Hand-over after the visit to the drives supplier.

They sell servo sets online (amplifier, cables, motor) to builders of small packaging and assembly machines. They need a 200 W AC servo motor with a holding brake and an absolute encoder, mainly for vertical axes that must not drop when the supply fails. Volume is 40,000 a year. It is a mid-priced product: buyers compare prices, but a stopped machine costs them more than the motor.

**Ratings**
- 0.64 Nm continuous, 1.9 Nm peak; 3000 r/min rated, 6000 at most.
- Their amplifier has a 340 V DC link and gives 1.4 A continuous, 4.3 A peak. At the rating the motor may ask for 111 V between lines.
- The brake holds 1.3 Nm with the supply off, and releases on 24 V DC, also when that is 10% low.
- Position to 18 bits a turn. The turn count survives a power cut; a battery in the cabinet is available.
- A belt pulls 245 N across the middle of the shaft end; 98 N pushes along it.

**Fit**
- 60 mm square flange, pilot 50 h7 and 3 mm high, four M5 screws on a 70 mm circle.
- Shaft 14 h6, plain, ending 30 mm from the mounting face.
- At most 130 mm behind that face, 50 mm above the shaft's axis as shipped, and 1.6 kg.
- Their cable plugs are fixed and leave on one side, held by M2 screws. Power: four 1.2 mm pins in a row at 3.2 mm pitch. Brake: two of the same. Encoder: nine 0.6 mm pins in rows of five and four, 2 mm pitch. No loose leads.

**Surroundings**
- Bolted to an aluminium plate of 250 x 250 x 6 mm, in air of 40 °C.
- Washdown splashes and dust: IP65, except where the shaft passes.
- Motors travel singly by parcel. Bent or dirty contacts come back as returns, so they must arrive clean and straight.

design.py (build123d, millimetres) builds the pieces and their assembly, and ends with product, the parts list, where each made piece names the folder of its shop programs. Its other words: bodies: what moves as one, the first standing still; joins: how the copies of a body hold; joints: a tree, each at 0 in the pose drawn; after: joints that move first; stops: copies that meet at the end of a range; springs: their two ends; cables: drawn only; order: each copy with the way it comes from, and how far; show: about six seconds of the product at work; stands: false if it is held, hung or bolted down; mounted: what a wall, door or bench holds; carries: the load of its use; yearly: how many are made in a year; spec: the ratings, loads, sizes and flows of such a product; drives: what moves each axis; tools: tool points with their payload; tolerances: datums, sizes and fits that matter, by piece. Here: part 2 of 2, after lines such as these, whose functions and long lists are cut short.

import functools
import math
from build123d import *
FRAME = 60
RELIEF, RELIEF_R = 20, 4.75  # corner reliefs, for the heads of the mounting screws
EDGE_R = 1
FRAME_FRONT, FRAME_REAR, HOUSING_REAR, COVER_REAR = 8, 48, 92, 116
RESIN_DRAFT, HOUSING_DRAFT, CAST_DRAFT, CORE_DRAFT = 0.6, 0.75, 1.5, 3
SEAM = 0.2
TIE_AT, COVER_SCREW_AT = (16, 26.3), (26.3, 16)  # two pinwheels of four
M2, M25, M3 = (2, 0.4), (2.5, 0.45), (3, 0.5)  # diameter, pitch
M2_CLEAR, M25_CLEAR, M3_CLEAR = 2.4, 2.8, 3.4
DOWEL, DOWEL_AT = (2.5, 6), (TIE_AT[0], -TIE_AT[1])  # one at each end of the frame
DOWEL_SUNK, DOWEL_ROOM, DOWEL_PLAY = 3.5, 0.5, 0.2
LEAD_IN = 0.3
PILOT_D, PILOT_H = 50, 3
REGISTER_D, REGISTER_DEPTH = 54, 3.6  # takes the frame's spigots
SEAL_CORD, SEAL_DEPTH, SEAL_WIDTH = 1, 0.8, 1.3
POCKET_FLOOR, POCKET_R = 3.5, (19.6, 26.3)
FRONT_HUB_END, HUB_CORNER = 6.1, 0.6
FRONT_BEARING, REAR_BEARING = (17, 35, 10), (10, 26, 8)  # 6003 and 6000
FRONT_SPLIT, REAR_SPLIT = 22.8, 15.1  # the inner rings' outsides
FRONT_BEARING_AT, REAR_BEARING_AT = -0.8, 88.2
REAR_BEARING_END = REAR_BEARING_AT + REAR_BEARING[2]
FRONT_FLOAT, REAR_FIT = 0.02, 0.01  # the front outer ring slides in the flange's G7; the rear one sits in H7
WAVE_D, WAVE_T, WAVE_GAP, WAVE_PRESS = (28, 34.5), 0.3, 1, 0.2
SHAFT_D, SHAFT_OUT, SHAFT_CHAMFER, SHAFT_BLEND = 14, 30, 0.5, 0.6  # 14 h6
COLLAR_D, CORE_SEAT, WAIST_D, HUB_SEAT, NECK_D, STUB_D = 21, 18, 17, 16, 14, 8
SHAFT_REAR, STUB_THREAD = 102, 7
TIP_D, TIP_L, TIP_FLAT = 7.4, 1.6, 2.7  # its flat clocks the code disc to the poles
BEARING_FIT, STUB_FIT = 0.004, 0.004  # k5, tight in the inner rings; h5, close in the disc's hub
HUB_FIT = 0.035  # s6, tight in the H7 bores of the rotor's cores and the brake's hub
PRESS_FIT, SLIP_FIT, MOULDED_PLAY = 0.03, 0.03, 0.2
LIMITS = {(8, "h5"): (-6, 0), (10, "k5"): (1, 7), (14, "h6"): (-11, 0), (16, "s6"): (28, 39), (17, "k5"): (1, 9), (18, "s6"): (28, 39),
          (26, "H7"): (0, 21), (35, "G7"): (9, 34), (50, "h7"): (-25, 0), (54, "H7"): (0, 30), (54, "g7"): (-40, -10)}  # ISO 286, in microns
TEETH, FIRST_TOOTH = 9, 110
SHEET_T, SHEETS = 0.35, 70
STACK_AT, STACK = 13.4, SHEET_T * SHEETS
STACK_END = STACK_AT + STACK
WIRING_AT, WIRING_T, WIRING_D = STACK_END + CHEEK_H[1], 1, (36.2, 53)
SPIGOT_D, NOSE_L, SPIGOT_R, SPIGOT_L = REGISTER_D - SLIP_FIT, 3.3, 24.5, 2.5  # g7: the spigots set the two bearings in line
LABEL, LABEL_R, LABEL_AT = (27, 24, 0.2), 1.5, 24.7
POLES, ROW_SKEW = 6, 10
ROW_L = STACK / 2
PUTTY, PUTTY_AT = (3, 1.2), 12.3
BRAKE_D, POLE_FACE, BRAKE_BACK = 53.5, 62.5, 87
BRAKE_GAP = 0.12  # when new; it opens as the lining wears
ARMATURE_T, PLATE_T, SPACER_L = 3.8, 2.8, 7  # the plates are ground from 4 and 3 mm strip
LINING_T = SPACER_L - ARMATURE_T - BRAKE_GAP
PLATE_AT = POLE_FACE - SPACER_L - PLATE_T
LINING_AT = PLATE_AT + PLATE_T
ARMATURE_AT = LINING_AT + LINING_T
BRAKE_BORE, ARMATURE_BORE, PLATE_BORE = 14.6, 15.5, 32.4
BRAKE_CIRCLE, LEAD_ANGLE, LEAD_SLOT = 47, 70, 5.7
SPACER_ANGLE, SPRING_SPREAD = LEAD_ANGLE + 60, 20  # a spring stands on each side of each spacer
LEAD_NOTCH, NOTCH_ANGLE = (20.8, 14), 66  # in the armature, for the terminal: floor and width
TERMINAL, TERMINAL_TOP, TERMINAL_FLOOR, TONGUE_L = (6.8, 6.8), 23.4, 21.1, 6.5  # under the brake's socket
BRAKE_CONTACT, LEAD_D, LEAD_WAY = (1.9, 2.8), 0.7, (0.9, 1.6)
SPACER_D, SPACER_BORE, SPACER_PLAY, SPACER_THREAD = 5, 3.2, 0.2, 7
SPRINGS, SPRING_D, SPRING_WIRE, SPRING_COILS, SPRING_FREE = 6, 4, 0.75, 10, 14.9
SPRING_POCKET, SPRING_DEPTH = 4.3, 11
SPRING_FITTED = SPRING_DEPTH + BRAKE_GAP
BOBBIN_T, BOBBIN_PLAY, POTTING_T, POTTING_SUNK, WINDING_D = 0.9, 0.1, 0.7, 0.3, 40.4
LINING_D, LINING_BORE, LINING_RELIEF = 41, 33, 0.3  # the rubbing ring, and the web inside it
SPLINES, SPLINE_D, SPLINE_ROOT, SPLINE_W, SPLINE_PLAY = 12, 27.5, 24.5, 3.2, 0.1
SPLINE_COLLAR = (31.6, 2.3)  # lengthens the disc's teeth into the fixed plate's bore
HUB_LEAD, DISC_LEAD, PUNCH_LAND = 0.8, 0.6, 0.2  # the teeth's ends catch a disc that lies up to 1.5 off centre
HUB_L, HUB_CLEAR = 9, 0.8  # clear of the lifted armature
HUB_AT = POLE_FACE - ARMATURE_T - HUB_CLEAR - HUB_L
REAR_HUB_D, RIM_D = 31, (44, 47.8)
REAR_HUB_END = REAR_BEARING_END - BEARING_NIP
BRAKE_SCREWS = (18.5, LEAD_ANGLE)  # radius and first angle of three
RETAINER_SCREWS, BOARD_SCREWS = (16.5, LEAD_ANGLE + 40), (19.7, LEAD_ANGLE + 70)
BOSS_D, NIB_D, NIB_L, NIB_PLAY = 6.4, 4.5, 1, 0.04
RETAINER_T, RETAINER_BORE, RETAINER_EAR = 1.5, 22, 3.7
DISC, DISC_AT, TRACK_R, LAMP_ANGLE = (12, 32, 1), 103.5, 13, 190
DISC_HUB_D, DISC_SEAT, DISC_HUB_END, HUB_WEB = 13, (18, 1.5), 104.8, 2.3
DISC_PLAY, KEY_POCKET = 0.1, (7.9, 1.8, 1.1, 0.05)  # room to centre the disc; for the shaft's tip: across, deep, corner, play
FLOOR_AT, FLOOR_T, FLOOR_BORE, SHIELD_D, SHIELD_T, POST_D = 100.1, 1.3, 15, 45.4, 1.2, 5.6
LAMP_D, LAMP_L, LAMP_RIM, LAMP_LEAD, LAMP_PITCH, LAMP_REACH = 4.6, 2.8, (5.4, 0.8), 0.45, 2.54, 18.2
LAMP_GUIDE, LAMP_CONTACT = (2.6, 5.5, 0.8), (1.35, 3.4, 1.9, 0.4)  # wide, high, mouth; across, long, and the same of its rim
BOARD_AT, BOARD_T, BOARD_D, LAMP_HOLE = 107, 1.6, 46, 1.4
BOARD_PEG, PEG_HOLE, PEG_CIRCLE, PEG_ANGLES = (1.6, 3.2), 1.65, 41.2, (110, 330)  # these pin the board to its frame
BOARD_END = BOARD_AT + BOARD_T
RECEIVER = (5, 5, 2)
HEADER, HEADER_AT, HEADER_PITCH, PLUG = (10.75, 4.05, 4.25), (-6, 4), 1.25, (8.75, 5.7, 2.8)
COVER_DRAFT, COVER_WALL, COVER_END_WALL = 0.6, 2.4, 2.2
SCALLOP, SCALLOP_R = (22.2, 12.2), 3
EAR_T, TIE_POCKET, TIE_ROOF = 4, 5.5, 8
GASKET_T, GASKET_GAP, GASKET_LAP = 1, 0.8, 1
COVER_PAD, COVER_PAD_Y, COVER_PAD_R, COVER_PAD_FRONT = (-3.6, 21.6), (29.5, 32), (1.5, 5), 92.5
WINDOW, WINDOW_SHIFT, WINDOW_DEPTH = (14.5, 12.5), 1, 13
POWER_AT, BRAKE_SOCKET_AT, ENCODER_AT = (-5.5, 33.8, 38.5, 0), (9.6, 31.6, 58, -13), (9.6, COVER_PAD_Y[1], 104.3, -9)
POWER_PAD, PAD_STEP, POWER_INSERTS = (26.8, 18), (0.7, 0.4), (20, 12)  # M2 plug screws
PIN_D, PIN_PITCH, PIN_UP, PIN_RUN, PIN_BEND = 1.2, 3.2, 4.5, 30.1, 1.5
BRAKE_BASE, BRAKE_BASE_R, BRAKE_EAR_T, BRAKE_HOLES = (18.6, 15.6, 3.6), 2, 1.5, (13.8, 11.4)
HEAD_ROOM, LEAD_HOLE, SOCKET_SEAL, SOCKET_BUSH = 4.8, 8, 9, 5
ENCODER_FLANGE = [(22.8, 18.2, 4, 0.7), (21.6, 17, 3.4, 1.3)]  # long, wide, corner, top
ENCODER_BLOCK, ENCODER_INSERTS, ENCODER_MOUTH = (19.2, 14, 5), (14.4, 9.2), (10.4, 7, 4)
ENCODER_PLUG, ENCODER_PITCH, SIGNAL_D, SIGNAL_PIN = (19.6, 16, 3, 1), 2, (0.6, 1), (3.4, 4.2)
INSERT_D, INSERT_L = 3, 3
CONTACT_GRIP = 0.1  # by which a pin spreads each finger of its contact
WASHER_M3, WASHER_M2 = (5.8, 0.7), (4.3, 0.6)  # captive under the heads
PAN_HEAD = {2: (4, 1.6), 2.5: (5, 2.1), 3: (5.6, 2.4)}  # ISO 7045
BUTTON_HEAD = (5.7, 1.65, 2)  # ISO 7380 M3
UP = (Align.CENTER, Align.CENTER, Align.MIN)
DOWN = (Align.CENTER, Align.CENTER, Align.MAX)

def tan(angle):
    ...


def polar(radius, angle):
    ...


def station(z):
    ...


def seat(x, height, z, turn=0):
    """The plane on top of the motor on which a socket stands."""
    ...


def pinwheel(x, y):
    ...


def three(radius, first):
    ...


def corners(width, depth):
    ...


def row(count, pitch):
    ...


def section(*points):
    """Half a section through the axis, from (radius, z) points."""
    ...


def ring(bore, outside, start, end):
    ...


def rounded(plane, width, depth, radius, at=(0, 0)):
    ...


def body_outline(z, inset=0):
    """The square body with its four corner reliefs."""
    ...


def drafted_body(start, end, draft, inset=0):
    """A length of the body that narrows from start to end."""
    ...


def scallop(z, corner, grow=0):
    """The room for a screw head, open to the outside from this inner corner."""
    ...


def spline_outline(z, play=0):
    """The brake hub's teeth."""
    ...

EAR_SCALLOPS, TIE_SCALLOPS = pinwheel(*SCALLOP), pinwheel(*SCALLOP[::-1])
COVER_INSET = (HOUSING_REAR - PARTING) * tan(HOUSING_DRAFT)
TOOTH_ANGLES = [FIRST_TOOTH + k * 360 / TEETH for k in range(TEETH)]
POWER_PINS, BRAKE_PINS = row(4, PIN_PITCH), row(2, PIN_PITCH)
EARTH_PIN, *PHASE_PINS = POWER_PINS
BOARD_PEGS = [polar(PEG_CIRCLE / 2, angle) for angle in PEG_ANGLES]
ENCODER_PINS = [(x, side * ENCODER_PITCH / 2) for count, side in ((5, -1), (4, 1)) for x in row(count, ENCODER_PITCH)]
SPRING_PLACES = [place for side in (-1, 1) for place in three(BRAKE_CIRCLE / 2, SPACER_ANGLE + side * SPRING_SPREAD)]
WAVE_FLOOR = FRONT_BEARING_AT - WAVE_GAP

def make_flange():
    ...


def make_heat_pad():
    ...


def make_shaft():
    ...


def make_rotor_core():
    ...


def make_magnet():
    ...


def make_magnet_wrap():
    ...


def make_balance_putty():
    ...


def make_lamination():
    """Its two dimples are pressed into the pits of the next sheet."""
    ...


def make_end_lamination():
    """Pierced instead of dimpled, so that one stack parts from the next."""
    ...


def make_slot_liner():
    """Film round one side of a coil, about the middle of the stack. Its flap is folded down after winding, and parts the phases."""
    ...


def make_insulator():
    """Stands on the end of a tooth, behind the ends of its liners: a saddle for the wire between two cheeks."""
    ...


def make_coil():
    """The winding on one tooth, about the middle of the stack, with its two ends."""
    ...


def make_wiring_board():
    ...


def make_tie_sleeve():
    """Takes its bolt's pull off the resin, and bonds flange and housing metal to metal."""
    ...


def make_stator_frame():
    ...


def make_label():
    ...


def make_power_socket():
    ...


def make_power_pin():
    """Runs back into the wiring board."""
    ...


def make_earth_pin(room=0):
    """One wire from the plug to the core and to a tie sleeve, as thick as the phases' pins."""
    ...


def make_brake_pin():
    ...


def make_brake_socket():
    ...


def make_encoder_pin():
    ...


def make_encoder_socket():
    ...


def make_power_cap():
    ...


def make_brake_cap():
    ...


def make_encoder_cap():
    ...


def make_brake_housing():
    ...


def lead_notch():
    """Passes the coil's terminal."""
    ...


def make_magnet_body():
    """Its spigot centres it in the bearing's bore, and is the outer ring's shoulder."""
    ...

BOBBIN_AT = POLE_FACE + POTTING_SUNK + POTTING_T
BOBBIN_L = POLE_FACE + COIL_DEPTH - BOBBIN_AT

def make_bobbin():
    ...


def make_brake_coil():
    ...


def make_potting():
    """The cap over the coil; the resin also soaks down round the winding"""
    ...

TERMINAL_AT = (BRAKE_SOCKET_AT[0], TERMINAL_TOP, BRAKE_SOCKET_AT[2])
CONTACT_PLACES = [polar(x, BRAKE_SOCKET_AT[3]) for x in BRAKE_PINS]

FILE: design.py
def make_brake_terminal():
    """Holds two contacts under the socket's pins and shields them from the disc. Its tongue lies in the magnet body's slot, its shoulders on the pole."""
    (wide, long), shoulder, deep = TERMINAL, POLE_FACE - TERMINAL_AT[2], TERMINAL_TOP / 3
    axis = seat(*TERMINAL_AT).location.inverse() * Pos(0, 0, TERMINAL_AT[2]) * Rot(0, 0, NOTCH_ANGLE)
    with BuildPart() as terminal:
        extrude(rounded(Plane.XY, LEAD_SLOT - 0.1, TONGUE_L + 2, 0.4, (0, shoulder + TONGUE_L / 2 - 1)), amount=-deep, taper=RESIN_DRAFT)
        extrude(rounded(Plane.XY, wide, long, 0.4, (0, shoulder - long / 2)), amount=-deep, taper=RESIN_DRAFT)
        with Locations(axis):
            Box(2 * TERMINAL_FLOOR, FRAME, FRAME, mode=Mode.SUBTRACT)
        with Locations(*CONTACT_PLACES):
            Cylinder(BRAKE_CONTACT[0] / 2, BRAKE_CONTACT[1], align=DOWN, mode=Mode.SUBTRACT)
            Box(LEAD_WAY[0], FRAME / 4, LEAD_WAY[1], align=(Align.CENTER, Align.MIN, Align.MAX), mode=Mode.SUBTRACT)
    return terminal.part


def make_brake_spring():
    with BuildPart() as spring:
        revolve(ring(SPRING_D - 2 * SPRING_WIRE, SPRING_D, 0, SPRING_FITTED), Axis.Z)
    return spring.part


def make_armature():
    """Slides on the spacers by three notches."""
    notch = SPACER_D + SPACER_PLAY
    with BuildPart() as armature:
        with BuildSketch():
            Circle(BRAKE_D / 2)
            Circle(ARMATURE_BORE / 2, mode=Mode.SUBTRACT)
            with PolarLocations(BRAKE_CIRCLE / 2 + notch, 3, SPACER_ANGLE):
                SlotCenterToCenter(2 * notch, notch, mode=Mode.SUBTRACT)
            add(lead_notch(), mode=Mode.SUBTRACT)
        extrude(amount=ARMATURE_T)
    return armature.part


def make_spacer():
    with BuildPart() as spacer:
        revolve(ring(SPACER_BORE, SPACER_D, 0, SPACER_L), Axis.Z)
        chamfer([e for e in spacer.edges().filter_by(GeomType.CIRCLE) if e.radius > SPACER_BORE / 2 + 0.1], LEAD_IN)
    return spacer.part


def disc_spline():
    """The room for the hub, drafted, with a funnel at its mouth."""
    mouth, end = LINING_RELIEF - SPLINE_COLLAR[1], LINING_T - LINING_RELIEF
    play = SPLINE_PLAY + (end - mouth - DISC_LEAD) * tan(RESIN_DRAFT)
    with BuildPart() as room:
        loft([spline_outline(mouth, play + DISC_LEAD), spline_outline(mouth + DISC_LEAD, play), spline_outline(end, SPLINE_PLAY)], ruled=True)
    return room.part


def make_friction_disc():
    """It rubs on its rim only, where the lever is longest."""
    rim, land, collar, mouth = LINING_D / 2, LINING_BORE / 2, SPLINE_COLLAR[0] / 2, LINING_RELIEF - SPLINE_COLLAR[1]
    with BuildPart() as disc:
        revolve(section((0, mouth), (collar - 0.1, mouth), (collar, LINING_RELIEF), (land - LINING_RELIEF, LINING_RELIEF), (land, 0), (rim, 0), (rim, LINING_T),
                        (land, LINING_T), (land - LINING_RELIEF, LINING_T - LINING_RELIEF), (0, LINING_T - LINING_RELIEF)), Axis.Z)
        add(disc_spline(), mode=Mode.SUBTRACT)
    return disc.part


def make_brake_hub():
    with BuildPart() as hub:
        extrude(spline_outline(0), amount=HUB_L - HUB_LEAD)
        loft([spline_outline(HUB_L - HUB_LEAD, -PUNCH_LAND), spline_outline(HUB_L, -PUNCH_LAND - HUB_LEAD)], ruled=True)  # the teeth's lead-in
        Hole(HUB_SEAT / 2)
        chamfer([e for e in hub.edges().filter_by(GeomType.CIRCLE) if abs(e.radius - HUB_SEAT / 2) < 0.01], LEAD_IN)
    return hub.part


def make_fixed_plate():
    with BuildPart() as plate:
        revolve(ring(PLATE_BORE, BRAKE_D, 0, PLATE_T), Axis.Z)
        with PolarLocations(BRAKE_CIRCLE / 2, 3, SPACER_ANGLE):
            Hole(SPACER_BORE / 2)
    return plate.part


def make_retainer():
    with BuildPart() as retainer:
        with BuildSketch() as outline:
            Circle(REAR_HUB_D / 2)
            with Locations(*three(*RETAINER_SCREWS)):
                Circle(RETAINER_EAR)
            fillet([v for v in outline.vertices() if abs(math.hypot(v.X, v.Y) - REAR_HUB_D / 2) < 0.01], 2)
            Circle(RETAINER_BORE / 2, mode=Mode.SUBTRACT)
            with Locations(*three(*RETAINER_SCREWS)):
                Circle(M25_CLEAR / 2, mode=Mode.SUBTRACT)
        extrude(amount=RETAINER_T)
    return retainer.part


# ================================================================ encoder
def key_pocket():
    """Takes the shaft's tip with its flat."""
    across, deep, corner, play = KEY_POCKET
    with BuildSketch(station(DISC_HUB_END - HUB_WEB - deep)) as pocket:
        Circle(across / 2)
        with Locations((TIP_FLAT + play, 0)):
            Rectangle(across, across, align=(Align.MIN, Align.CENTER), mode=Mode.SUBTRACT)
        fillet([v for v in pocket.vertices() if abs(v.X - TIP_FLAT - play) < 0.01], corner)
    return pocket.sketch


def make_disc_hub():
    """Its nose clamps the rear bearing's inner ring."""
    bore, nose, flange, pilot = STUB_D / 2, DISC_HUB_D / 2, DISC_SEAT[0] / 2, (DISC[0] - DISC_PLAY) / 2
    floor, back = DISC_HUB_END - HUB_WEB - KEY_POCKET[1], DISC_AT - DISC_SEAT[1]
    with BuildPart() as hub:
        revolve(section((bore + LEAD_IN, REAR_BEARING_END), (nose, REAR_BEARING_END), (nose, back), (flange, back), (flange, DISC_AT), (pilot, DISC_AT),
                        (pilot, DISC_HUB_END - LEAD_IN), (pilot - LEAD_IN, DISC_HUB_END), (M3_CLEAR / 2, DISC_HUB_END), (M3_CLEAR / 2, floor),
                        (bore, floor), (bore, REAR_BEARING_END + LEAD_IN)), Axis.Z)
        extrude(key_pocket(), amount=KEY_POCKET[1], mode=Mode.SUBTRACT)
    return hub.part


def make_code_disc():
    with BuildPart() as disc:
        revolve(ring(*DISC[:2], 0, DISC[2]), Axis.Z)
    return disc.part


def make_encoder_frame():
    """A light shield round the disc, with the lamp's seat, a guide for its leads, and three posts and two pegs for the board."""
    outer, floor, high = SHIELD_D / 2, FLOOR_AT + FLOOR_T, BOARD_AT - FLOOR_AT
    lean, post, peg = high * tan(1), POST_D / 2, BOARD_PEG[0] / 2
    guide, guide_h, mouth = LAMP_GUIDE
    with BuildPart() as frame:
        revolve(section((FLOOR_BORE / 2, FLOOR_AT), (outer, FLOOR_AT), (outer - lean, BOARD_AT), (outer - SHIELD_T, BOARD_AT),
                        (outer - SHIELD_T - lean, floor), (FLOOR_BORE / 2, floor)), Axis.Z)
        with Locations(*[(x, y, FLOOR_AT) for x, y in three(*BOARD_SCREWS)]):
            Cone(post, post - lean, high, align=UP)
            Cone(post - lean, post, FLOOR_AT - REAR_HUB_END, align=DOWN)
            Cylinder((NIB_D - NIB_PLAY) / 2, FLOOR_AT - REAR_HUB_END + NIB_L, align=DOWN)
            Cone(M25_CLEAR / 2, M25_CLEAR / 2 + lean, high, align=UP, mode=Mode.SUBTRACT)
            Cone(M25_CLEAR / 2 + lean / 2, M25_CLEAR / 2, FLOOR_AT - REAR_HUB_END + NIB_L, align=DOWN, mode=Mode.SUBTRACT)
        with Locations(*[(x, y, BOARD_AT) for x, y in BOARD_PEGS]):
            Cone(BOARD_PEG[0] + lean, BOARD_PEG[0], high, align=DOWN)
            Cylinder(peg, BOARD_T, align=UP)
            with Locations((0, 0, BOARD_T)):
                Cone(peg, peg - LEAD_IN, BOARD_PEG[1] - BOARD_T, align=UP)
        lamp_seat = station(FLOOR_AT).rotated((0, 0, LAMP_ANGLE))
        extrude(rounded(lamp_seat, guide, guide + LAMP_PITCH, 1, (LAMP_REACH, 0)), amount=guide_h, taper=1)
        with Locations(lamp_seat):
            with Locations((TRACK_R, 0)):
                Cylinder(LAMP_D / 2 + SHIELD_T, LAMP_L, align=UP)
                Hole((LAMP_D + MOULDED_PLAY) / 2)
            with Locations(*[(LAMP_REACH, y) for y in row(2, LAMP_PITCH)]):
                Cone(mouth / 2 + LEAD_IN, mouth / 2, guide_h, align=UP, mode=Mode.SUBTRACT)
    return frame.part


def make_lamp():
    """Its can looks at the disc; its leads are formed round the disc's rim, and plug into the board."""
    low, reach = -LAMP_RIM[1] - 0.7, LAMP_REACH - TRACK_R
    with BuildPart() as lamp:
        Cylinder(LAMP_D / 2, LAMP_L, align=UP)
        fillet(lamp.edges().sort_by(Axis.Z)[-1], 1)
        Cylinder(LAMP_RIM[0] / 2, LAMP_RIM[1], align=DOWN)
        for y in row(2, LAMP_PITCH):
            with BuildLine(Plane.XZ.offset(-y)):
                FilletPolyline((0, 0), (0, low), (reach, low), (reach, BOARD_END + 0.6 - FLOOR_AT), radius=0.5)
            with BuildSketch():
                with Locations((0, y)):
                    Circle(LAMP_LEAD / 2)
            sweep()
    return lamp.part


def lamp_leads():
    reach, spread = math.hypot(LAMP_REACH, LAMP_PITCH / 2), math.degrees(math.atan2(LAMP_PITCH / 2, LAMP_REACH))
    return [polar(reach, LAMP_ANGLE - spread), polar(reach, LAMP_ANGLE + spread)]


def make_encoder_board():
    with BuildPart() as board:
        Cylinder(BOARD_D / 2, BOARD_T, align=UP)
        with Locations(*three(*BOARD_SCREWS)):
            Hole(M25_CLEAR / 2)
        with Locations(*lamp_leads()):
            Hole(LAMP_HOLE / 2)
        with Locations(*BOARD_PEGS):
            Hole(PEG_HOLE / 2)
    return board.part


def make_receiver():
    with BuildPart() as receiver:
        Box(*RECEIVER, align=DOWN)
    return receiver.part


def make_header():
    """Side entry; its mouth looks along -Y."""
    with BuildPart() as header:
        Box(*HEADER, align=UP)
        with Locations((0, -1, HEADER[2] / 2)):
            Box(PLUG[0] - PRESS_FIT, HEADER[1], PLUG[2] - PRESS_FIT, mode=Mode.SUBTRACT)
    return header.part


def make_plug():
    with BuildPart() as plug:
        with Locations((0, HEADER[1] / 2 - 1, HEADER[2] / 2)):
            Box(*PLUG, align=(Align.CENTER, Align.MAX, Align.CENTER))
    return plug.part


def gasket_outline(z, grow=0):
    with BuildSketch(station(z)) as outline:
        add(body_outline(0, COVER_INSET + GASKET_LAP - grow))
        for corner in EAR_SCALLOPS + TIE_SCALLOPS:
            add(scallop(0, corner, -GASKET_LAP - grow), mode=Mode.SUBTRACT)
    return outline.sketch


def make_cover_gasket():
    with BuildPart() as gasket:
        extrude(gasket_outline(0), amount=GASKET_T)
        Hole(RIM_D[1] / 2 + 0.1)
    return gasket.part


def gasket_seat():
    """A rebate behind the cover's lip, which lands on the housing and limits the squeeze."""
    with BuildPart() as rebate:
        extrude(gasket_outline(HOUSING_REAR, 0.15), amount=GASKET_GAP)
    return rebate.part


def room_outline(z):
    """The inside of the cover follows its scallops at one wall's thickness."""
    wall = COVER_WALL + (z - HOUSING_REAR) * tan(COVER_DRAFT)
    square, arm = [2 * (size - wall) for size in SCALLOP]
    across = FRAME - 2 * (COVER_INSET + wall)
    with BuildSketch(station(z)) as outline:
        Rectangle(square, square)
        Rectangle(across, arm)
        Rectangle(arm, across)
        fillet([v for v in outline.vertices() if abs(abs(v.X) + abs(v.Y) - (square + arm) / 2) < 0.01], SCALLOP_R + wall)
        fillet([v for v in outline.vertices() if min(abs(v.X), abs(v.Y)) > square / 2 - 0.01], SCALLOP_R)
        fillet([v for v in outline.vertices() if max(abs(v.X), abs(v.Y)) > across / 2 - 0.01], EDGE_R + 0.5)
    return outline.sketch


def cover_room():
    with BuildPart() as room:
        loft([room_outline(HOUSING_REAR), room_outline(COVER_REAR - COVER_END_WALL)], ruled=True)
    return room.part


def tie_pockets():
    """Under the cover's rim, for the heads of the tie bolts."""
    with BuildPart() as pockets:
        for corner in TIE_SCALLOPS:
            extrude(scallop(HOUSING_REAR, corner), amount=TIE_POCKET, taper=1)
    return pockets.part


def cover_window():
    """The seat of the encoder socket, and the way for its wires."""
    top = seat(*ENCODER_AT)
    with BuildPart() as window:
        extrude(rounded(top, *[size + 0.2 for size in ENCODER_PLUG[:2]], ENCODER_PLUG[2]), amount=-ENCODER_PLUG[3] - 0.1)
        extrude(rounded(top, *WINDOW, 2, (0, WINDOW_SHIFT)), amount=-WINDOW_DEPTH, taper=1.5)
    return window.part


def make_encoder_cover():
    (left, right), (under, top) = COVER_PAD, COVER_PAD_Y
    wall = RELIEF - COVER_INSET - 1
    with BuildPart() as cover:
        add(drafted_body(HOUSING_REAR, COVER_REAR, COVER_DRAFT, COVER_INSET))
        for corner in EAR_SCALLOPS:
            extrude(scallop(HOUSING_REAR + EAR_T, corner), amount=COVER_REAR - HOUSING_REAR, taper=-COVER_DRAFT, mode=Mode.SUBTRACT)
        for corner in TIE_SCALLOPS[1:]:
            extrude(scallop(HOUSING_REAR + TIE_ROOF, corner), amount=COVER_REAR - HOUSING_REAR, taper=-COVER_DRAFT, mode=Mode.SUBTRACT)
        add(tie_pockets(), mode=Mode.SUBTRACT)
        # the socket's pad, and the bracket under its overhang
        with BuildSketch(Plane.XZ.offset(-top)) as pad:
            with Locations((left, COVER_PAD_FRONT)):
                Rectangle(right - left, COVER_REAR - COVER_PAD_FRONT, align=(Align.MIN, Align.MIN))
            for corner, radius in zip(pad.vertices().group_by(Axis.Y)[0].sort_by(Axis.X), COVER_PAD_R):
                fillet(pad.vertices().sort_by_distance(corner)[0], radius)
        extrude(amount=top - under)
        with BuildSketch(Plane.XZ.offset(-under)):
            add(pad.sketch_local)
            with Locations((SCALLOP[1], HOUSING_REAR)):
                Rectangle(FRAME, TIE_POCKET, align=(Align.MIN, Align.MIN), mode=Mode.SUBTRACT)
            with Locations((wall, HOUSING_REAR)):
                Rectangle(FRAME, FRAME, align=(Align.MIN, Align.MIN), mode=Mode.SUBTRACT)
        extrude(amount=EDGE_R)
        for z, lift in ((HOUSING_REAR + TIE_POCKET, 0), (COVER_REAR, 0.3)):
            with BuildSketch(station(z)):
                Polygon((wall, under - (right - wall) + lift), (right - lift, under), (wall, under), align=None)
        loft(ruled=True)
        add(cover_room(), mode=Mode.SUBTRACT)
        add(cover_window(), mode=Mode.SUBTRACT)
        add(gasket_seat(), mode=Mode.SUBTRACT)
        with Locations(*[(x, y, HOUSING_REAR + EAR_T) for x, y in pinwheel(*COVER_SCREW_AT)]):
            Cylinder(M3_CLEAR / 2, EAR_T, align=DOWN, mode=Mode.SUBTRACT)
    return cover.part


# ================================================================ standard parts
def shank(thread, length):
    radius, tip = thread[0] / 2, 0.12 * thread[0]
    return [(radius, 0), (radius, tip - length), (radius - tip, -length), (0, -length)]


def pan_screw(thread, length, washer=(0, 0)):
    """ISO 7045; the origin is on the face that bears on the work, under a captive washer if it has one."""
    (across, high), lift = PAN_HEAD[thread[0]], washer[1]
    with BuildPart() as screw:
        with Locations((0, 0, lift)):
            Cylinder(across / 2, high, align=UP)
        fillet(screw.edges().sort_by(Axis.Z)[-1], 0.55 * high)
        revolve(section((0, 0), *shank(thread, length - lift)), Axis.Z)
        if lift:
            Cylinder(washer[0] / 2, lift - 0.1, align=UP)
            Cylinder(thread[0] / 2 + 0.3, lift, align=UP)
        with BuildSketch(station(lift + high)):
            Rectangle(0.5 * across, 0.13 * across)
            Rectangle(0.13 * across, 0.5 * across)
        extrude(amount=-0.6 * high, taper=8, mode=Mode.SUBTRACT)
    return screw.part


def button_screw(length):
    """ISO 7380 M3."""
    across, high, key = BUTTON_HEAD
    with BuildPart() as screw:
        with BuildSketch(Plane.XZ):
            with BuildLine():
                Polyline((key / 2 + 0.3, high), (0, high), *shank(M3, length)[::-1], (across / 2, 0), (across / 2, 0.25))
                RadiusArc((key / 2 + 0.3, high), (across / 2, 0.25), across / 2)
            make_face()
        revolve(axis=Axis.Z)
        with BuildSketch(station(high)):
            RegularPolygon(key / 2, 6, major_radius=False)
        extrude(amount=-1, mode=Mode.SUBTRACT)
    return screw.part


def inner_ring(size, split):
    with BuildPart() as piece:
        revolve(ring(size[0], split, 0, size[2]), Axis.Z)
        chamfer(piece.edges().filter_by(GeomType.CIRCLE), LEAD_IN)
        with Locations((0, 0, size[2] / 2)):
            Torus(split / 2, 1)
    return piece.part


def outer_ring(size, split):
    with BuildPart() as piece:
        revolve(ring(split + 0.6, size[1], 0, size[2]), Axis.Z)
        chamfer(piece.edges().filter_by(GeomType.CIRCLE), LEAD_IN)
        with Locations((0, 0, size[2] / 2)):
            Torus(split / 2, 1.02, mode=Mode.SUBTRACT)
    return piece.part


def o_ring(bore):
    with BuildPart() as piece:
        Torus((bore + SEAL_CORD) / 2, SEAL_CORD / 2)
    return piece.part


def make_insert():
    with BuildPart() as insert:
        revolve(ring(M2[0], INSERT_D, -INSERT_L, 0), Axis.Z)
    return insert.part


def make_wave_washer():
    """Three waves, drawn nearly as fitted; they stand 2.6 high when free"""
    swing = (WAVE_GAP + WAVE_PRESS - WAVE_T) / 2
    rims = [Edge.make_spline([Vector(*polar(d / 2, a), swing * (1 + math.cos(math.radians(3 * a)))) for a in range(0, 360, 15)], periodic=True)
            for d in WAVE_D]
    with BuildPart() as washer:
        add(Solid.extrude(Face.make_surface_from_curves(*rims), (0, 0, WAVE_T)))
    return washer.part


def make_dowel():
    with BuildPart() as dowel:
        Cylinder(DOWEL[0] / 2, DOWEL[1], align=UP)
        chamfer(dowel.edges().filter_by(GeomType.CIRCLE), DOWEL[0] / 10)
    return dowel.part


def pin_contact(pin, across, long, rim, rim_l):
    """A closed shell with a funnel, from z = 0 down. Two sprung fingers stand in it, a little closer than the pin is thick"""
    bore, funnel, jaw = pin / 2 + SEAM, rim / 2 - 0.1, pin / 2 - CONTACT_GRIP
    with BuildPart() as contact:
        Cylinder(across / 2, long, align=DOWN)
        Cylinder(rim / 2, rim_l, align=DOWN)
        revolve(section((0, 0), (funnel, 0), (bore, bore - funnel), (bore, SEAM - long), (0, SEAM - long)), Axis.Z, mode=Mode.SUBTRACT)
        with BuildSketch(Plane.XZ):
            Polygon((bore, -long / 5), (jaw, -long / 2), (jaw, -3 * long / 4), (bore, -3 * long / 4), align=None)
            mirror(about=Plane.YZ)
        extrude(amount=pin / 3, both=True)
    return contact.part


# ================================================================ assembly
MOTOR = Plane((0, 0, FRAME / 2), x_dir=(-1, 0, 0), z_dir=(0, 1, 0)).location

POWER, BRAKE, ENCODER, CONTACTS = [MOTOR * seat(*place).location for place in (POWER_AT, BRAKE_SOCKET_AT, ENCODER_AT, TERMINAL_AT)]
FORWARD = Rot(180, 0, 0)
ROWS = [(STACK_AT, 0), (STACK_AT + ROW_L, ROW_SKEW)]
TIE_L, COVER_SCREW_L, SOCKET_SCREW_L = 90, 10, 5


def on_axis(z, angle=0):
    return MOTOR * Pos(0, 0, z) * Rot(0, 0, angle)


def at(place, z):
    return MOTOR * Pos(*place, z)


if __name__ == "__main__":
    lamination, liner, insulator, coil = make_lamination(), make_slot_liner(), make_insulator(), make_coil()
    rotor_core, magnet, wrap, putty = make_rotor_core(), make_magnet(), make_magnet_wrap(), make_balance_putty()
    spring, spacer, insert, frame_seal = make_brake_spring(), make_spacer(), make_insert(), o_ring(REGISTER_D)
    end_lamination, sleeve, dowel = make_end_lamination(), make_tie_sleeve(), make_dowel()
    power_pin, brake_pin, encoder_pin = make_power_pin(), make_brake_pin(), make_encoder_pin()
    brake_contact, lamp_contact = pin_contact(PIN_D, *BRAKE_CONTACT, *BRAKE_CONTACT), pin_contact(LAMP_LEAD, *LAMP_CONTACT)
    tie_bolt, cover_screw = pan_screw(M3, TIE_L, WASHER_M3), pan_screw(M3, COVER_SCREW_L, WASHER_M3)
    socket_screw, plate_screw = pan_screw(M2, SOCKET_SCREW_L, WASHER_M2), button_screw(16)
    brake_screw, retainer_screw, board_screw = pan_screw(M3, 10), pan_screw(M25, 8), pan_screw(M25, 20)
    stack_middle = STACK_AT + STACK / 2
    label_x = FRAME / 2 - (FRAME_REAR - LABEL_AT) * tan(RESIN_DRAFT)
    assembly = Compound(children=[
        MOTOR * make_flange(),  # Flange-1
        on_axis(POCKET_FLOOR) * make_heat_pad(),  # Heat pad-1
        *[at(DOWEL_AT, z) * dowel for z in (FRAME_FRONT - DOWEL_SUNK, FRAME_REAR + DOWEL_SUNK - DOWEL[1])],  # Dowel
        on_axis(WAVE_FLOOR - WAVE_PRESS / 2) * make_wave_washer(),  # Wave washer-1
        on_axis(FRONT_BEARING_AT) * inner_ring(FRONT_BEARING, FRONT_SPLIT),  # Front bearing inner-1
        on_axis(FRONT_BEARING_AT) * outer_ring(FRONT_BEARING, FRONT_SPLIT),  # Front bearing outer-1
        MOTOR * make_shaft(),  # Shaft-1
        *[on_axis(z, skew) * rotor_core for z, skew in ROWS],  # Rotor core
        *[on_axis(z, skew + k * 360 / POLES) * magnet for z, skew in ROWS for k in range(POLES)],  # Magnet
        *[on_axis(z, skew) * wrap for z, skew in ROWS],  # Magnet wrap
        at((PUTTY_AT, 0), STACK_AT) * FORWARD * putty,  # Balance putty-1
        at((0, PUTTY_AT), STACK_END) * putty,  # Balance putty-2
        *[on_axis(STACK_AT + k * SHEET_T, angle) * lamination for angle in TOOTH_ANGLES for k in range(SHEETS - 1)],  # Lamination
        *[on_axis(STACK_END - SHEET_T, angle) * end_lamination for angle in TOOTH_ANGLES],  # End lamination
        *[on_axis(stack_middle, angle) * Rot(flip, 0, 0) * liner for angle in TOOTH_ANGLES for flip in (0, 180)],  # Slot liner
        *[on_axis(stack_middle, angle) * Rot(flip, 0, 0) * Pos(0, 0, STACK / 2) * insulator for angle in TOOTH_ANGLES for flip in (0, 180)],  # Insulator
        *[on_axis(stack_middle, angle) * coil for angle in TOOTH_ANGLES],  # Coil
        on_axis(WIRING_AT) * make_wiring_board(),  # Wiring board-1
        MOTOR * make_stator_frame(),  # Stator frame-1
        POWER * make_power_socket(),  # Power socket-1
        *[POWER * Pos(x, 0) * power_pin for x in PHASE_PINS],  # Power pin
        POWER * Pos(EARTH_PIN, 0) * make_earth_pin(),  # Earth pin-1
        *[at(place, FRAME_FRONT) * sleeve for place in pinwheel(*TIE_AT)],  # Tie sleeve
        *[POWER * Pos(x, y) * insert for x, y in corners(*POWER_INSERTS)],  # Insert
        *[on_axis(z) * frame_seal for z in (FRAME_FRONT - SEAL_DEPTH / 2, FRAME_REAR + SEAL_DEPTH / 2)],  # Frame seal
        MOTOR * make_brake_housing(),  # Brake housing-1
        *[at(place, HOUSING_REAR) * tie_bolt for place in pinwheel(*TIE_AT)],  # Tie bolt
        on_axis(HUB_AT) * make_brake_hub(),  # Brake hub-1
        on_axis(PLATE_AT) * make_fixed_plate(),  # Fixed plate-1
        on_axis(LINING_AT) * make_friction_disc(),  # Friction disc-1
        on_axis(ARMATURE_AT) * make_armature(),  # Armature-1
        MOTOR * make_magnet_body(),  # Magnet body-1
        on_axis(BOBBIN_AT) * make_bobbin(),  # Bobbin-1
        on_axis(BOBBIN_AT) * make_brake_coil(),  # Brake coil-1
        on_axis(POLE_FACE + POTTING_SUNK) * make_potting(),  # Potting-1
        *[at(place, POLE_FACE - BRAKE_GAP) * spring for place in SPRING_PLACES],  # Brake spring
        *[at(place, LINING_AT) * spacer for place in three(BRAKE_CIRCLE / 2, SPACER_ANGLE)],  # Spacer
        *[at(place, PLATE_AT) * FORWARD * plate_screw for place in three(BRAKE_CIRCLE / 2, SPACER_ANGLE)],  # Plate screw
        *[at(place, HOUSING_REAR) * brake_screw for place in three(*BRAKE_SCREWS)],  # Brake screw
        CONTACTS * make_brake_terminal(),  # Brake terminal-1
        *[CONTACTS * Pos(x, y) * brake_contact for x, y in CONTACT_PLACES],  # Brake contact
        BRAKE * make_brake_socket(),  # Brake socket-1
        *[BRAKE * Pos(x, 0) * brake_pin for x in BRAKE_PINS],  # Brake pin
        *[BRAKE * Pos(x, y, INSERT_L) * insert for x, y in corners(*BRAKE_HOLES)[2:]],  # Insert
        BRAKE * Pos(0, 0, SEAL_DEPTH / 2) * o_ring(SOCKET_SEAL),  # Socket seal-1
        *[BRAKE * Pos(x, y, BRAKE_EAR_T) * socket_screw for x, y in corners(*BRAKE_HOLES)[:2]],  # Socket screw
        on_axis(REAR_BEARING_AT) * inner_ring(REAR_BEARING, REAR_SPLIT),  # Rear bearing inner-1
        on_axis(REAR_BEARING_AT) * outer_ring(REAR_BEARING, REAR_SPLIT),  # Rear bearing outer-1
        on_axis(REAR_BEARING_END) * make_retainer(),  # Retainer-1
        *[at(place, REAR_BEARING_END + RETAINER_T) * retainer_screw for place in three(*RETAINER_SCREWS)],  # Retainer screw
        MOTOR * make_encoder_frame(),  # Encoder frame-1
        on_axis(FLOOR_AT, LAMP_ANGLE) * Pos(TRACK_R, 0) * make_lamp(),  # Lamp-1
        MOTOR * make_disc_hub(),  # Disc hub-1
        on_axis(DISC_AT) * make_code_disc(),  # Code disc-1
        on_axis(DISC_HUB_END) * button_screw(8),  # Hub screw-1
        on_axis(BOARD_AT) * make_encoder_board(),  # Encoder board-1
        on_axis(BOARD_AT, LAMP_ANGLE) * Pos(TRACK_R, 0) * make_receiver(),  # Receiver-1
        *[at(place, BOARD_AT - LAMP_CONTACT[3]) * FORWARD * lamp_contact for place in lamp_leads()],  # Lamp contact
        at(HEADER_AT, BOARD_END) * make_header(),  # Header-1
        at(HEADER_AT, BOARD_END) * make_plug(),  # Plug-1
        *[at(place, BOARD_END) * board_screw for place in three(*BOARD_SCREWS)],  # Board screw
        on_axis(HOUSING_REAR) * make_cover_gasket(),  # Cover gasket-1
        MOTOR * make_encoder_cover(),  # Encoder cover-1
        *[at(place, HOUSING_REAR + EAR_T) * cover_screw for place in pinwheel(*COVER_SCREW_AT)],  # Cover screw
        ENCODER * make_encoder_socket(),  # Encoder socket-1
        *[ENCODER * Pos(x, y) * encoder_pin for x, y in ENCODER_PINS],  # Encoder pin
        *[ENCODER * Pos(x, y, ENCODER_BLOCK[2]) * insert for x, y in corners(*ENCODER_INSERTS)],  # Insert
        POWER * make_power_cap(),  # Power cap-1
        BRAKE * Pos(0, 0, BRAKE_BASE[2]) * make_brake_cap(),  # Brake cap-1
        ENCODER * Pos(0, 0, ENCODER_FLANGE[1][3]) * make_encoder_cap(),  # Encoder cap-1
        MOTOR * Pos(label_x, 0, LABEL_AT) * Rot(0, 90 + RESIN_DRAFT, 0) * make_label(),  # Label-1
    ])


# ================================================================ product
def copies(name, count, first=1):
    return [f"{name}-{k}" for k in range(first, first + count)]


def made(name, material, finish, **more):
    return {"folder": name.lower().replace(" ", "_"), "material": material, "finish": finish, **more}


def sems(thread, length, washer, more=""):
    return {"bought": f"pan head screw M{thread[0]}x{length} with captive spring washer (JIS B 1188){more}", "material": "steel", "finish": "zinc steel",
            "threads": [{"male": True, "d": thread[0], "pitch": thread[1], "from": [0, 0, 0], "to": [0, 0, washer[1] - length]}]}


def held(radius, length, band):
    """A length between two faces across the axis, within plus or minus band."""
    return {"general": "ISO 2768-mK", "datums": [[radius, 0, 0]], "features": [{"at": [radius, 0, round(length, 2)], "place": band}]}


def fitted(*seats):
    """Round seats on the axis, each as (diameter as drawn, station, ISO 286 class)."""
    return {"features": [{"at": [0, round(-d / 2, 4), round(z, 2)], "size": [round(round(d) + limit / 1000 - d, 3) for limit in LIMITS[round(d), fit]]}
                         for d, z, fit in seats]}


def world(x, y, z):
    return [round(v, 3) for v in (MOTOR * Pos(x, y, z)).position]


def heading(x, y, z):
    return [round(-x, 4), round(z, 4), round(y, 4)]


def on_socket(socket, x, y, z):
    return [round(v, 3) for v in (socket * Pos(x, y, z)).position]


def put(names, way, travel, **more):
    return {"put": [names] if isinstance(names, str) else names, "from": way, "travel": travel, **more}


def one_by_one(names, way, travel):
    return [put(name, way, travel) for name in names]


FRONT, REAR, ABOVE, BELOW = [0, -1, 0], [0, 1, 0], [0, 0, 1], [0, 0, -1]
GREY, BLACK = "#55535c plastic", "#17171c plastic"
MADE = {
    "Flange": ("aluminium A380", "aluminium"),
    "Heat pad": ("silicone", "#8fa3b5 rubber"),  # soft ceramic-filled gap pad, 2 W/mK
    "Shaft": ("steel C45", "steel"),
    "Rotor core": ("sintered steel", "steel"),
    "Lamination": ("electrical steel M270-35A", "steel"),
    "End lamination": ("electrical steel M270-35A", "steel"),
    "Insulator": ("PBT-GF30 V0", "#e6dfc8 plastic"),
    "Wiring board": ("FR4", "green plastic"),
    "Stator frame": ("bakelite", GREY),
    "Tie sleeve": ("mild steel S235", "zinc steel"),
    "Power socket": ("PBT-GF30 V0", BLACK),
    "Power pin": ("brass C260", "gold"),
    "Earth pin": ("brass C260", "gold"),
    "Brake housing": ("aluminium A380", "#55535c paint"),
    "Brake hub": ("sintered steel", "steel"),
    "Fixed plate": ("steel DC01", "zinc steel"),
    "Friction disc": ("bakelite", "#5a4632 plastic"),  # a filled phenolic lining
    "Armature": ("steel DC01", "zinc steel"),
    "Magnet body": ("sintered steel", "blackened steel"),
    "Bobbin": ("PBT-GF30 V0", "#e6dfc8 plastic"),
    "Brake terminal": ("PBT-GF30 V0", "#e6dfc8 plastic"),
    "Brake spring": ("spring steel", "steel"),
    "Spacer": ("free-cutting steel 11SMnPb30", "steel"),
    "Brake socket": ("PBT-GF30 V0", "#2b2b31 plastic"),
    "Brake pin": ("brass C260", "gold"),
    "Retainer": ("steel DC01", "zinc steel"),
    "Encoder frame": ("PPS-GF40", BLACK),
    "Disc hub": ("aluminium 6061-T6", "aluminium"),
    "Encoder board": ("FR4", "green plastic"),
    "Cover gasket": ("rubber NBR", "black rubber"),
    "Encoder cover": ("PBT-GF30", GREY),
    "Encoder socket": ("PBT-GF30", "#3b3a45 plastic"),
    "Encoder pin": ("brass C260", "gold"),
    "Power cap": ("TPE", BLACK),
    "Brake cap": ("TPE", BLACK),
    "Encoder cap": ("TPE", BLACK),
    "Label": ("PET", "white plastic"),
}
BOUGHT = {
    "Wave washer": {"bought": "wave washer 28 x 34.5 x 0.3 for a 6003 bearing, 2.6 free, 40 N at 1.0", "material": "spring steel", "finish": "blackened steel", "flexible": True},
    # both bearings have C3 clearance (8 to 25 microns, of which the k5 seats take 6), grease for life and rubber seals
    "Front bearing inner": {"bought": "BEARING 6003"},
    "Front bearing outer": {"bought": "BEARING 6003"},
    "Rear bearing inner": {"bought": "BEARING 6000"},
    "Rear bearing outer": {"bought": "BEARING 6000"},
    "Magnet": {"bought": "NdFeB arc magnet N48SH, nickel plated", "material": "neodymium", "finish": "nickel", "grams": 3.25},
    "Magnet wrap": {"bought": "glass fibre banding tape 0.2", "material": "glass fibre", "finish": "#d9cf9a plastic", "grams": 0.5},
    "Slot liner": {"bought": "creased slot insulation, PEN polyester film 0.125, class F, cut from the reel", "material": "PET", "finish": "white plastic", "grams": 0.09},
    "Balance putty": {"bought": "epoxy balancing putty", "material": "epoxy", "finish": "blue plastic", "grams": 0.02},
    "Coil": {"bought": "enamelled copper wire 0.4, grade 2, class H: stator winding of 103 turns, 1.18 ohm, 1.4 A", "material": "copper", "finish": "copper", "grams": 9.7},
    "Brake coil": {"bought": "enamelled copper wire 0.224, grade 1, class F: brake winding of 1600 turns, 24 V 7.9 W", "material": "copper", "finish": "copper", "grams": 62},
    "Potting": {"bought": "epoxy potting resin", "material": "epoxy", "finish": "black plastic", "grams": 0.8},
    "Insert": {"bought": "INSERT M2x3", "finish": "nickel"},
    "Frame seal": {"bought": "ORING 54x1", "material": "rubber NBR"},
    "Socket seal": {"bought": "ORING 9x1", "material": "rubber NBR"},
    "Tie bolt": sems(M3, TIE_L, WASHER_M3, ", class 8.8, with locking patch"),
    "Dowel": {"bought": "ISO2338 2.5x6"},
    "Cover screw": sems(M3, COVER_SCREW_L, WASHER_M3),
    "Socket screw": sems(M2, SOCKET_SCREW_L, WASHER_M2),
    "Plate screw": {"bought": "ISO7380 M3x16 with locking patch"},
    "Hub screw": {"bought": "ISO7380 M3x8 with locking patch"},
    "Brake screw": {"bought": "ISO7045 M3x10 with locking patch"},
    "Retainer screw": {"bought": "ISO7045 M2.5x8 with locking patch"},
    "Board screw": {"bought": "ISO7045 M2.5x20 with locking patch"},
    "Brake contact": {"bought": "sprung pin receptacle for a 1.2 pin, 3 A", "material": "brass", "finish": "gold", "grams": 0.03, "flexible": True},
    "Lamp contact": {"bought": "sprung pin receptacle for a 0.45 lead, solder mount, 1 A", "material": "brass", "finish": "gold", "grams": 0.03, "flexible": True},
    "Code disc": {"bought": "encoder code disc 32 x 12 x 1, chrome on glass, 18 bit absolute", "material": "glass", "finish": "clear", "grams": 1.7},
    "Lamp": {"bought": "infrared LED 850 nm 20 mA, TO-46 can with collimating lens, rated to 125 C", "material": "steel", "finish": "nickel", "grams": 0.3},
    "Receiver": {"bought": "optical encoder receiver chip, 18 bit, optoQFN 5 x 5, 5 V, with turn tracks on 3.3 V, rated to 125 C", "material": "epoxy", "finish": "black plastic", "grams": 0.1},
    "Header": {"bought": "JST SM06B-GHS-TB keyed header, 6 way, 1 A", "material": "PA6", "finish": "#eee8d5 plastic", "grams": 0.3},
    "Plug": {"bought": "JST GHR-06V-S keyed plug, 6 way, 1 A", "material": "PBT-GF30", "finish": "white plastic", "grams": 0.1},
}

STACKS = [[*copies("Lamination", SHEETS - 1, 1 + k * (SHEETS - 1)), f"End lamination-{k + 1}"] for k in range(TEETH)]
SOCKET_PINS, SLEEVES = [*copies("Power pin", 3), "Earth pin-1"], copies("Tie sleeve", 4)
MAGNET_ROWS = [copies("Magnet", POLES, 1 + k * POLES) for k in range(2)]
ROTOR = ["Shaft-1", "Front bearing inner-1", "Rear bearing inner-1", *copies("Rotor core", 2), *copies("Magnet", 2 * POLES), *copies("Magnet wrap", 2),
         *copies("Balance putty", 2), "Brake hub-1", "Friction disc-1", "Disc hub-1", "Code disc-1", "Hub screw-1"]
POWER_INSERT, BRAKE_INSERT, ENCODER_INSERT = copies("Insert", 4), copies("Insert", 2, 5), copies("Insert", 4, 7)

JOINS = [
    *[[name, "Shaft-1", "press"] for name in ("Front bearing inner-1", "Rear bearing inner-1", "Rotor core-1", "Rotor core-2", "Brake hub-1")],
    *[[magnet, f"Rotor core-{k + 1}", "glue"] for k in range(2) for magnet in MAGNET_ROWS[k]],
    *[[f"Magnet wrap-{k + 1}", magnet, "glue"] for k in range(2) for magnet in MAGNET_ROWS[k]],
    *[[f"Balance putty-{k}", f"Rotor core-{k}", "glue"] for k in (1, 2)],
    ["Code disc-1", "Disc hub-1", "glue"],
    *[[a, b, "press"] for stack in STACKS for a, b in zip(stack, stack[1:])],  # dimple in pit, in the die
    *[[STACKS[k - 1][n], STACKS[k][n], "weld"] for k in range(TEETH) for n in (0, -1)],  # a laser seam in the notch outside runs the stack's whole length
    *[[name, "Wiring board-1", "solder"] for name in copies("Coil", TEETH) + copies("Power pin", 3)],
    *[["Earth pin-1", name, "solder"] for name in (STACKS[-1][-1], SLEEVES[0])],  # brazed by laser at the core's rim and on the sleeve, before the frame is moulded
    *[["Power socket-1", pin, "overmould"] for pin in SOCKET_PINS],
    *[["Stator frame-1", name, "overmould"] for name in [
        *[sheet for stack in STACKS for sheet in stack], *copies("Slot liner", 2 * TEETH), *copies("Insulator", 2 * TEETH), *copies("Coil", TEETH),
        "Wiring board-1", "Power socket-1", *SOCKET_PINS, *SLEEVES, *POWER_INSERT]],
    ["Dowel-1", "Flange-1", "press"], ["Dowel-2", "Brake housing-1", "press"],
    ["Bobbin-1", "Magnet body-1", "glue"], ["Potting-1", "Magnet body-1", "glue"], ["Brake coil-1", "Bobbin-1", "linked"],
    ["Brake terminal-1", "Magnet body-1", "glue"],
    *[["Brake terminal-1", name, "overmould"] for name in copies("Brake contact", 2)],
    *[[f"Brake contact-{k}", f"Brake pin-{k}", "clamp"] for k in (1, 2)],
    *[["Brake socket-1", name, "overmould"] for name in copies("Brake pin", 2) + BRAKE_INSERT],
    *[["Encoder socket-1", name, "overmould"] for name in copies("Encoder pin", 9) + ENCODER_INSERT],
    ["Encoder socket-1", "Encoder cover-1", "glue"],
    ["Lamp-1", "Encoder frame-1", "glue"],
    *[[name, "Encoder board-1", "solder"] for name in (*copies("Lamp contact", 2), "Receiver-1", "Header-1")],
    *[[name, "Lamp-1", "clamp"] for name in copies("Lamp contact", 2)],
    ["Plug-1", "Header-1", "press"],  # it latches, as sold
    *[[f"{name} cap-1", f"{name} socket-1", "press"] for name in ("Power", "Brake", "Encoder")],
    ["Label-1", "Stator frame-1", "glue"],
]

FITS = {
    "Shaft": fitted((SHAFT_D, -SHAFT_OUT / 2, "h6"), (FRONT_BEARING[0] + BEARING_FIT, FRONT_BEARING_AT + FRONT_BEARING[2] / 2, "k5"),
                    (CORE_SEAT + HUB_FIT, STACK_AT + STACK / 2, "s6"), (HUB_SEAT + HUB_FIT, HUB_AT + HUB_L / 2, "s6"),
                    (REAR_BEARING[0] + BEARING_FIT, HOUSING_REAR, "k5"), (STUB_D - STUB_FIT, (REAR_BEARING_END + SHAFT_REAR) / 2, "h5")),
    "Flange": fitted((PILOT_D, -PILOT_H / 2, "h7"), (FRONT_BEARING[1] + FRONT_FLOAT, FRONT_HUB_END / 2, "G7"), (REGISTER_D, FRAME_FRONT - REGISTER_DEPTH / 2, "H7")),
    "Stator frame": fitted((SPIGOT_D, FRAME_FRONT - NOSE_L / 2, "g7"), (SPIGOT_D, FRAME_REAR + SPIGOT_L / 2, "g7")),
    "Brake housing": fitted((REGISTER_D, FRAME_REAR + SPIGOT_L, "H7"), (REAR_BEARING[1] + REAR_FIT, HOUSING_REAR, "H7")),
}


def tooth(k):
    """Line, insulate and wind one tooth. Its sheets are not handled: the die presses them together and delivers the stack."""
    return {"group": f"tooth {k + 1}", "steps": [
        {"put": STACKS[k][:1]}, *one_by_one(STACKS[k][1:], REAR, 2), put(copies("Slot liner", 2, 2 * k + 1), REAR, 30),
        put(f"Insulator-{2 * k + 1}", REAR, 5), put(f"Insulator-{2 * k + 2}", FRONT, 5),
        {"put": [f"Coil-{k + 1}"], "in_place": "wound"}]}


def moulded_over(group, first, socket):
    """The socket is moulded round its pins and inserts, not put on"""
    return {"group": group, "steps": [{"put": first}, put(socket, ABOVE, 12)]}


ORDER = [
    *[tooth(k) for k in range(TEETH)],
    moulded_over("power socket", SOCKET_PINS, "Power socket-1"),
    {"group": "stator", "steps": [
        {"put": ["@tooth 1"]}, *one_by_one([f"@tooth {k + 1}" for k in range(1, TEETH)], REAR, 40),
        put("@power socket", REAR, 20), put(SLEEVES, REAR, 45), put("Wiring board-1", REAR, 5), put(POWER_INSERT, ABOVE, 10),
        put("Stator frame-1", FRONT, 50),  # moulded round all of these, not put on
        put("Frame seal-1", FRONT, 6), put("Frame seal-2", REAR, 6)]},
    {"group": "rotor", "steps": [
        {"put": ["Shaft-1"]}, *one_by_one(copies("Rotor core", 2), REAR, 90),
        *[put(magnet, heading(*polar(1, skew + k * 360 / POLES), 0), 8) for magnets, (_, skew) in zip(MAGNET_ROWS, ROWS) for k, magnet in enumerate(magnets)],
        *[{"put": [wrap], "in_place": "wound"} for wrap in copies("Magnet wrap", 2)],
        put("Brake hub-1", REAR, 55), put("Balance putty-1", FRONT, 4), put("Balance putty-2", REAR, 4),
        put(["Front bearing inner-1", "Front bearing outer-1"], FRONT, 40)]},
    {"group": "brake coil", "steps": [{"put": ["Bobbin-1"]}, {"put": ["Brake coil-1"], "in_place": "wound"}]},
    moulded_over("terminal", copies("Brake contact", 2), "Brake terminal-1"),
    {"group": "brake", "steps": [
        # the coil's leads are soldered to their contacts on the bench, and potted with the coil
        {"put": ["Magnet body-1"]}, put("@brake coil", FRONT, 20), put("@terminal", FRONT, 10), {"put": ["Potting-1"], "in_place": "poured"},
        put(copies("Brake spring", SPRINGS), FRONT, 14), put("Armature-1", FRONT, 6), put(copies("Spacer", 3), FRONT, 10),
        put("Friction disc-1", FRONT, 6), put("Fixed plate-1", FRONT, 6), put(copies("Plate screw", 3), FRONT, 20)]},
    moulded_over("brake socket", copies("Brake pin", 2) + BRAKE_INSERT, "Brake socket-1"),
    {"group": "rear end", "steps": [
        {"put": ["Brake housing-1"]}, put("@brake", FRONT, 45), put(copies("Brake screw", 3), REAR, 15), put("Dowel-2", FRONT, 8),
        put("Socket seal-1", ABOVE, 5), put("@brake socket", ABOVE, 14), put(copies("Socket screw", 2), ABOVE, 12)]},  # its pins plug into the terminal
    {"group": "lamp frame", "steps": [{"put": ["Encoder frame-1"]}, put("Lamp-1", FRONT, 16)]},
    # on a master spindle the disc's tracks are centred to 0.002 under a camera, within DISC_PLAY, and only then is the glue cured by UV
    {"group": "code wheel", "steps": [{"put": ["Disc hub-1"]}, put("Code disc-1", REAR, 5)]},
    {"group": "encoder board", "steps": [{"put": ["Encoder board-1"]}, put("Receiver-1", FRONT, 4), put(copies("Lamp contact", 2), FRONT, 5), put("Header-1", REAR, 4)]},
    moulded_over("encoder socket", copies("Encoder pin", 9) + ENCODER_INSERT, "Encoder socket-1"),
    {"group": "cover", "steps": [{"put": ["Encoder cover-1"]}, put("@encoder socket", ABOVE, 8)]},
    {"put": ["Flange-1"]}, put("Dowel-1", REAR, 8), put("Heat pad-1", REAR, 8), put("Wave washer-1", REAR, 12), put("@rotor", REAR, 42),
    # a fixture holds the shaft between its centres against the magnets' pull, and guides stator and rear end on rods through the tie bolts' holes
    put("@stator", REAR, 100),
    # the brake is lifted with 24 V; the teeth's lead-ins centre its disc, and the shaft is turned until they drop in, before the spigot enters
    put("@rear end", REAR, 60), put(copies("Tie bolt", 4), REAR, 95),
    put(["Rear bearing inner-1", "Rear bearing outer-1"], REAR, 18), put("Retainer-1", REAR, 10), put(copies("Retainer screw", 3), REAR, 14),
    put("@lamp frame", REAR, 12), put("@code wheel", REAR, 16), put("Hub screw-1", REAR, 14),
    # the board goes onto its pegs and the lamp's leads; run against a reference encoder, it then stores the poles' offset and the error that is left
    put("@encoder board", REAR, 8), put(copies("Board screw", 3), REAR, 25), put("Cover gasket-1", REAR, 25),
    # the plug hangs on the cover's leads, so it follows the gasket
    put("Plug-1", BELOW, 6), put("@cover", REAR, 25), put(copies("Cover screw", 4), REAR, 30),
    put(["Power cap-1", "Brake cap-1", "Encoder cap-1"], ABOVE, 10), put("Label-1", [-1, 0, 0], 5),
]


def lead(diameter, colour, *points):
    return {"d": diameter, "finish": f"{colour} plastic", "through": [["frame", place, way] for place, way in points]}


def brake_lead(place, colour):
    """From the winding up the slot and along the terminal's channel to its contact, with no slack."""
    x, level = TERMINAL_AT[0] - place[0], TERMINAL_TOP - LEAD_WAY[1] + LEAD_D / 2
    start = world(x, math.sqrt(((WINDING_D + LEAD_D) / 2) ** 2 - x ** 2), BOBBIN_AT + BOBBIN_L - 2 * BOBBIN_T)
    return lead(LEAD_D, colour, (start, FRONT), (world(x, level, POLE_FACE + TONGUE_L), FRONT),
                (world(x, level, TERMINAL_AT[2] + place[1] + BRAKE_CONTACT[0] / 2), FRONT))


def encoder_lead(k, pin, colour):
    """From its pin down behind the board, round a loop of slack and up into the plug."""
    x, level = row(6, HEADER_PITCH)[k], BOARD_END + HEADER[2] / 2
    turn, mouth = HEADER_AT[1] - 12, HEADER_AT[1] + HEADER[1] / 2 - 1 - PLUG[1]
    down, up = ENCODER_AT[0] - x, HEADER_AT[0] + x
    foot = ENCODER_BLOCK[2] - ENCODER_MOUTH[2] - SIGNAL_PIN[1]
    return lead(0.6, colour, (on_socket(ENCODER, *ENCODER_PINS[pin], foot), BELOW), (world(down, BOARD_D / 2 - 3, level), BELOW), (world(down, turn, level), BELOW),
                (world((down + up) / 2, turn - (down - up) / 2, level), [1, 0, 0]), (world(up, turn, level), ABOVE), (world(up, mouth, level), ABOVE))


product = {
    "name": "AC servo motor 200 W with holding brake and absolute encoder",
    "yearly": 40000,
    "pieces": {**{name: made(name, *look) for name, look in MADE.items()}, **BOUGHT},
    # the friction disc turns with the rotor, and also floats 0.1 on its hub when the brake lifts
    "bodies": {"frame": ["Flange-1"], "rotor": ROTOR, "armature": ["Armature-1"]},
    "joins": JOINS,
    "joints": [
        {"name": "shaft", "type": "hinge", "on": "frame", "moves": "rotor", "at": world(0, 0, 0), "axis": FRONT, "after": {"brake": BRAKE_GAP}},
        {"name": "brake", "type": "slide", "on": "frame", "moves": "armature", "at": world(0, 0, ARMATURE_AT), "axis": REAR, "range": [0, BRAKE_GAP]},
    ],
    "stops": [{"joint": "brake", "at": 0, "between": ["Armature-1", "Friction disc-1"]},
              {"joint": "brake", "at": BRAKE_GAP, "between": ["Armature-1", "Magnet body-1"]}],
    "springs": [{"copy": f"Brake spring-{k + 1}", "from": ["frame", world(*place, POLE_FACE + SPRING_DEPTH)], "to": ["armature", world(*place, POLE_FACE - BRAKE_GAP)]}
                for k, place in enumerate(SPRING_PLACES)],
    # 309 turns a phase give 0.46 Nm/A with warm magnets: 0.64 Nm at 1.4 A up to 3000 r/min, 1.9 Nm at 4.3 A, and 6000 r/min at most.
    "drives": [{"joint": "shaft", "by": ["Coil-1", "Magnet-1"], "rated": 0.64, "peak": 1.9, "speed": 36000, "brake": True}],
    "tools": [{"on": "Shaft-1", "at": world(0, 0, -SHAFT_OUT / 2), "payload_kg": 25}],
    # Rails, all from the amplifier's cabinet, which is left out with its breaker, fuses and overload cut-out:
    #   motor    3 x 111 V, 1.4 A, 4.3 A peak: power socket U, V, W -> bent pins -> wiring board -> three coils a phase -> star
    #   earth    power socket's earth pin -> brazed to the core and to a tie sleeve -> bare faces of flange and brake housing, bolted on all four sleeves
    #   brake    24 V, 0.33 A, through the cabinet's relay and surge absorber: brake socket -> its pins in the terminal -> blue and yellow leads -> brake coil
    #   encoder  5 V, 0.1 A and 3.6 V battery: encoder socket -> six leads (5 V, ground, serial pair, battery, shield) -> plug -> board -> lamp, receiver
    # The cabinet's stop button cuts the motor and the brake rail, so the springs hold the shaft.
    "cables": [
        *[brake_lead(place, colour) for place, colour in zip(CONTACT_PLACES, ("yellow", "blue"))],
        *[encoder_lead(k, pin, colour) for k, (pin, colour) in enumerate(zip((0, 1, 6, 2, 3, 4), ("red", "black", "blue", "white", "orange", "grey")))],
    ],
    "order": ORDER,
    "show": [{"move": {"brake": BRAKE_GAP}, "seconds": 0.5}, {"move": {"shaft": 720}, "seconds": 1.8}, {"move": {"shaft": 1080}, "seconds": 1.2},
             {"move": {"shaft": 0}, "seconds": 2}, {"move": {"brake": 0}, "seconds": 0.5}],
    # these three lengths set the brake's gap
    "tolerances": {"Spacer": held((SPACER_BORE + SPACER_D) / 4, SPACER_L, 0.02), "Friction disc": held((LINING_BORE + LINING_D) / 4, LINING_T, 0.02),
                   "Armature": held(LINING_BORE / 2, ARMATURE_T, 0.01), **FITS},
    "carries": [{"on": ["Shaft-1"], "newtons": 245}],
    "stands": False,
    "mounted": ["Flange-1"],
    # the IP number leaves out the shaft's passage, and holds with the cables' plugs screwed on
    "spec": {"grams": 1600, "ip": 65, "size": [FRAME, SHAFT_OUT + COVER_REAR, None], "volts": 111, "watts": 200,
             "mates": [["Flange-1", "PCD 70"]],
             "loads": [{"on": "Shaft-1", "newtons": 98, "way": REAR, "at": world(0, 0, -SHAFT_OUT)}, {"joint": "shaft", "newton_metres": 1.9}]},
}
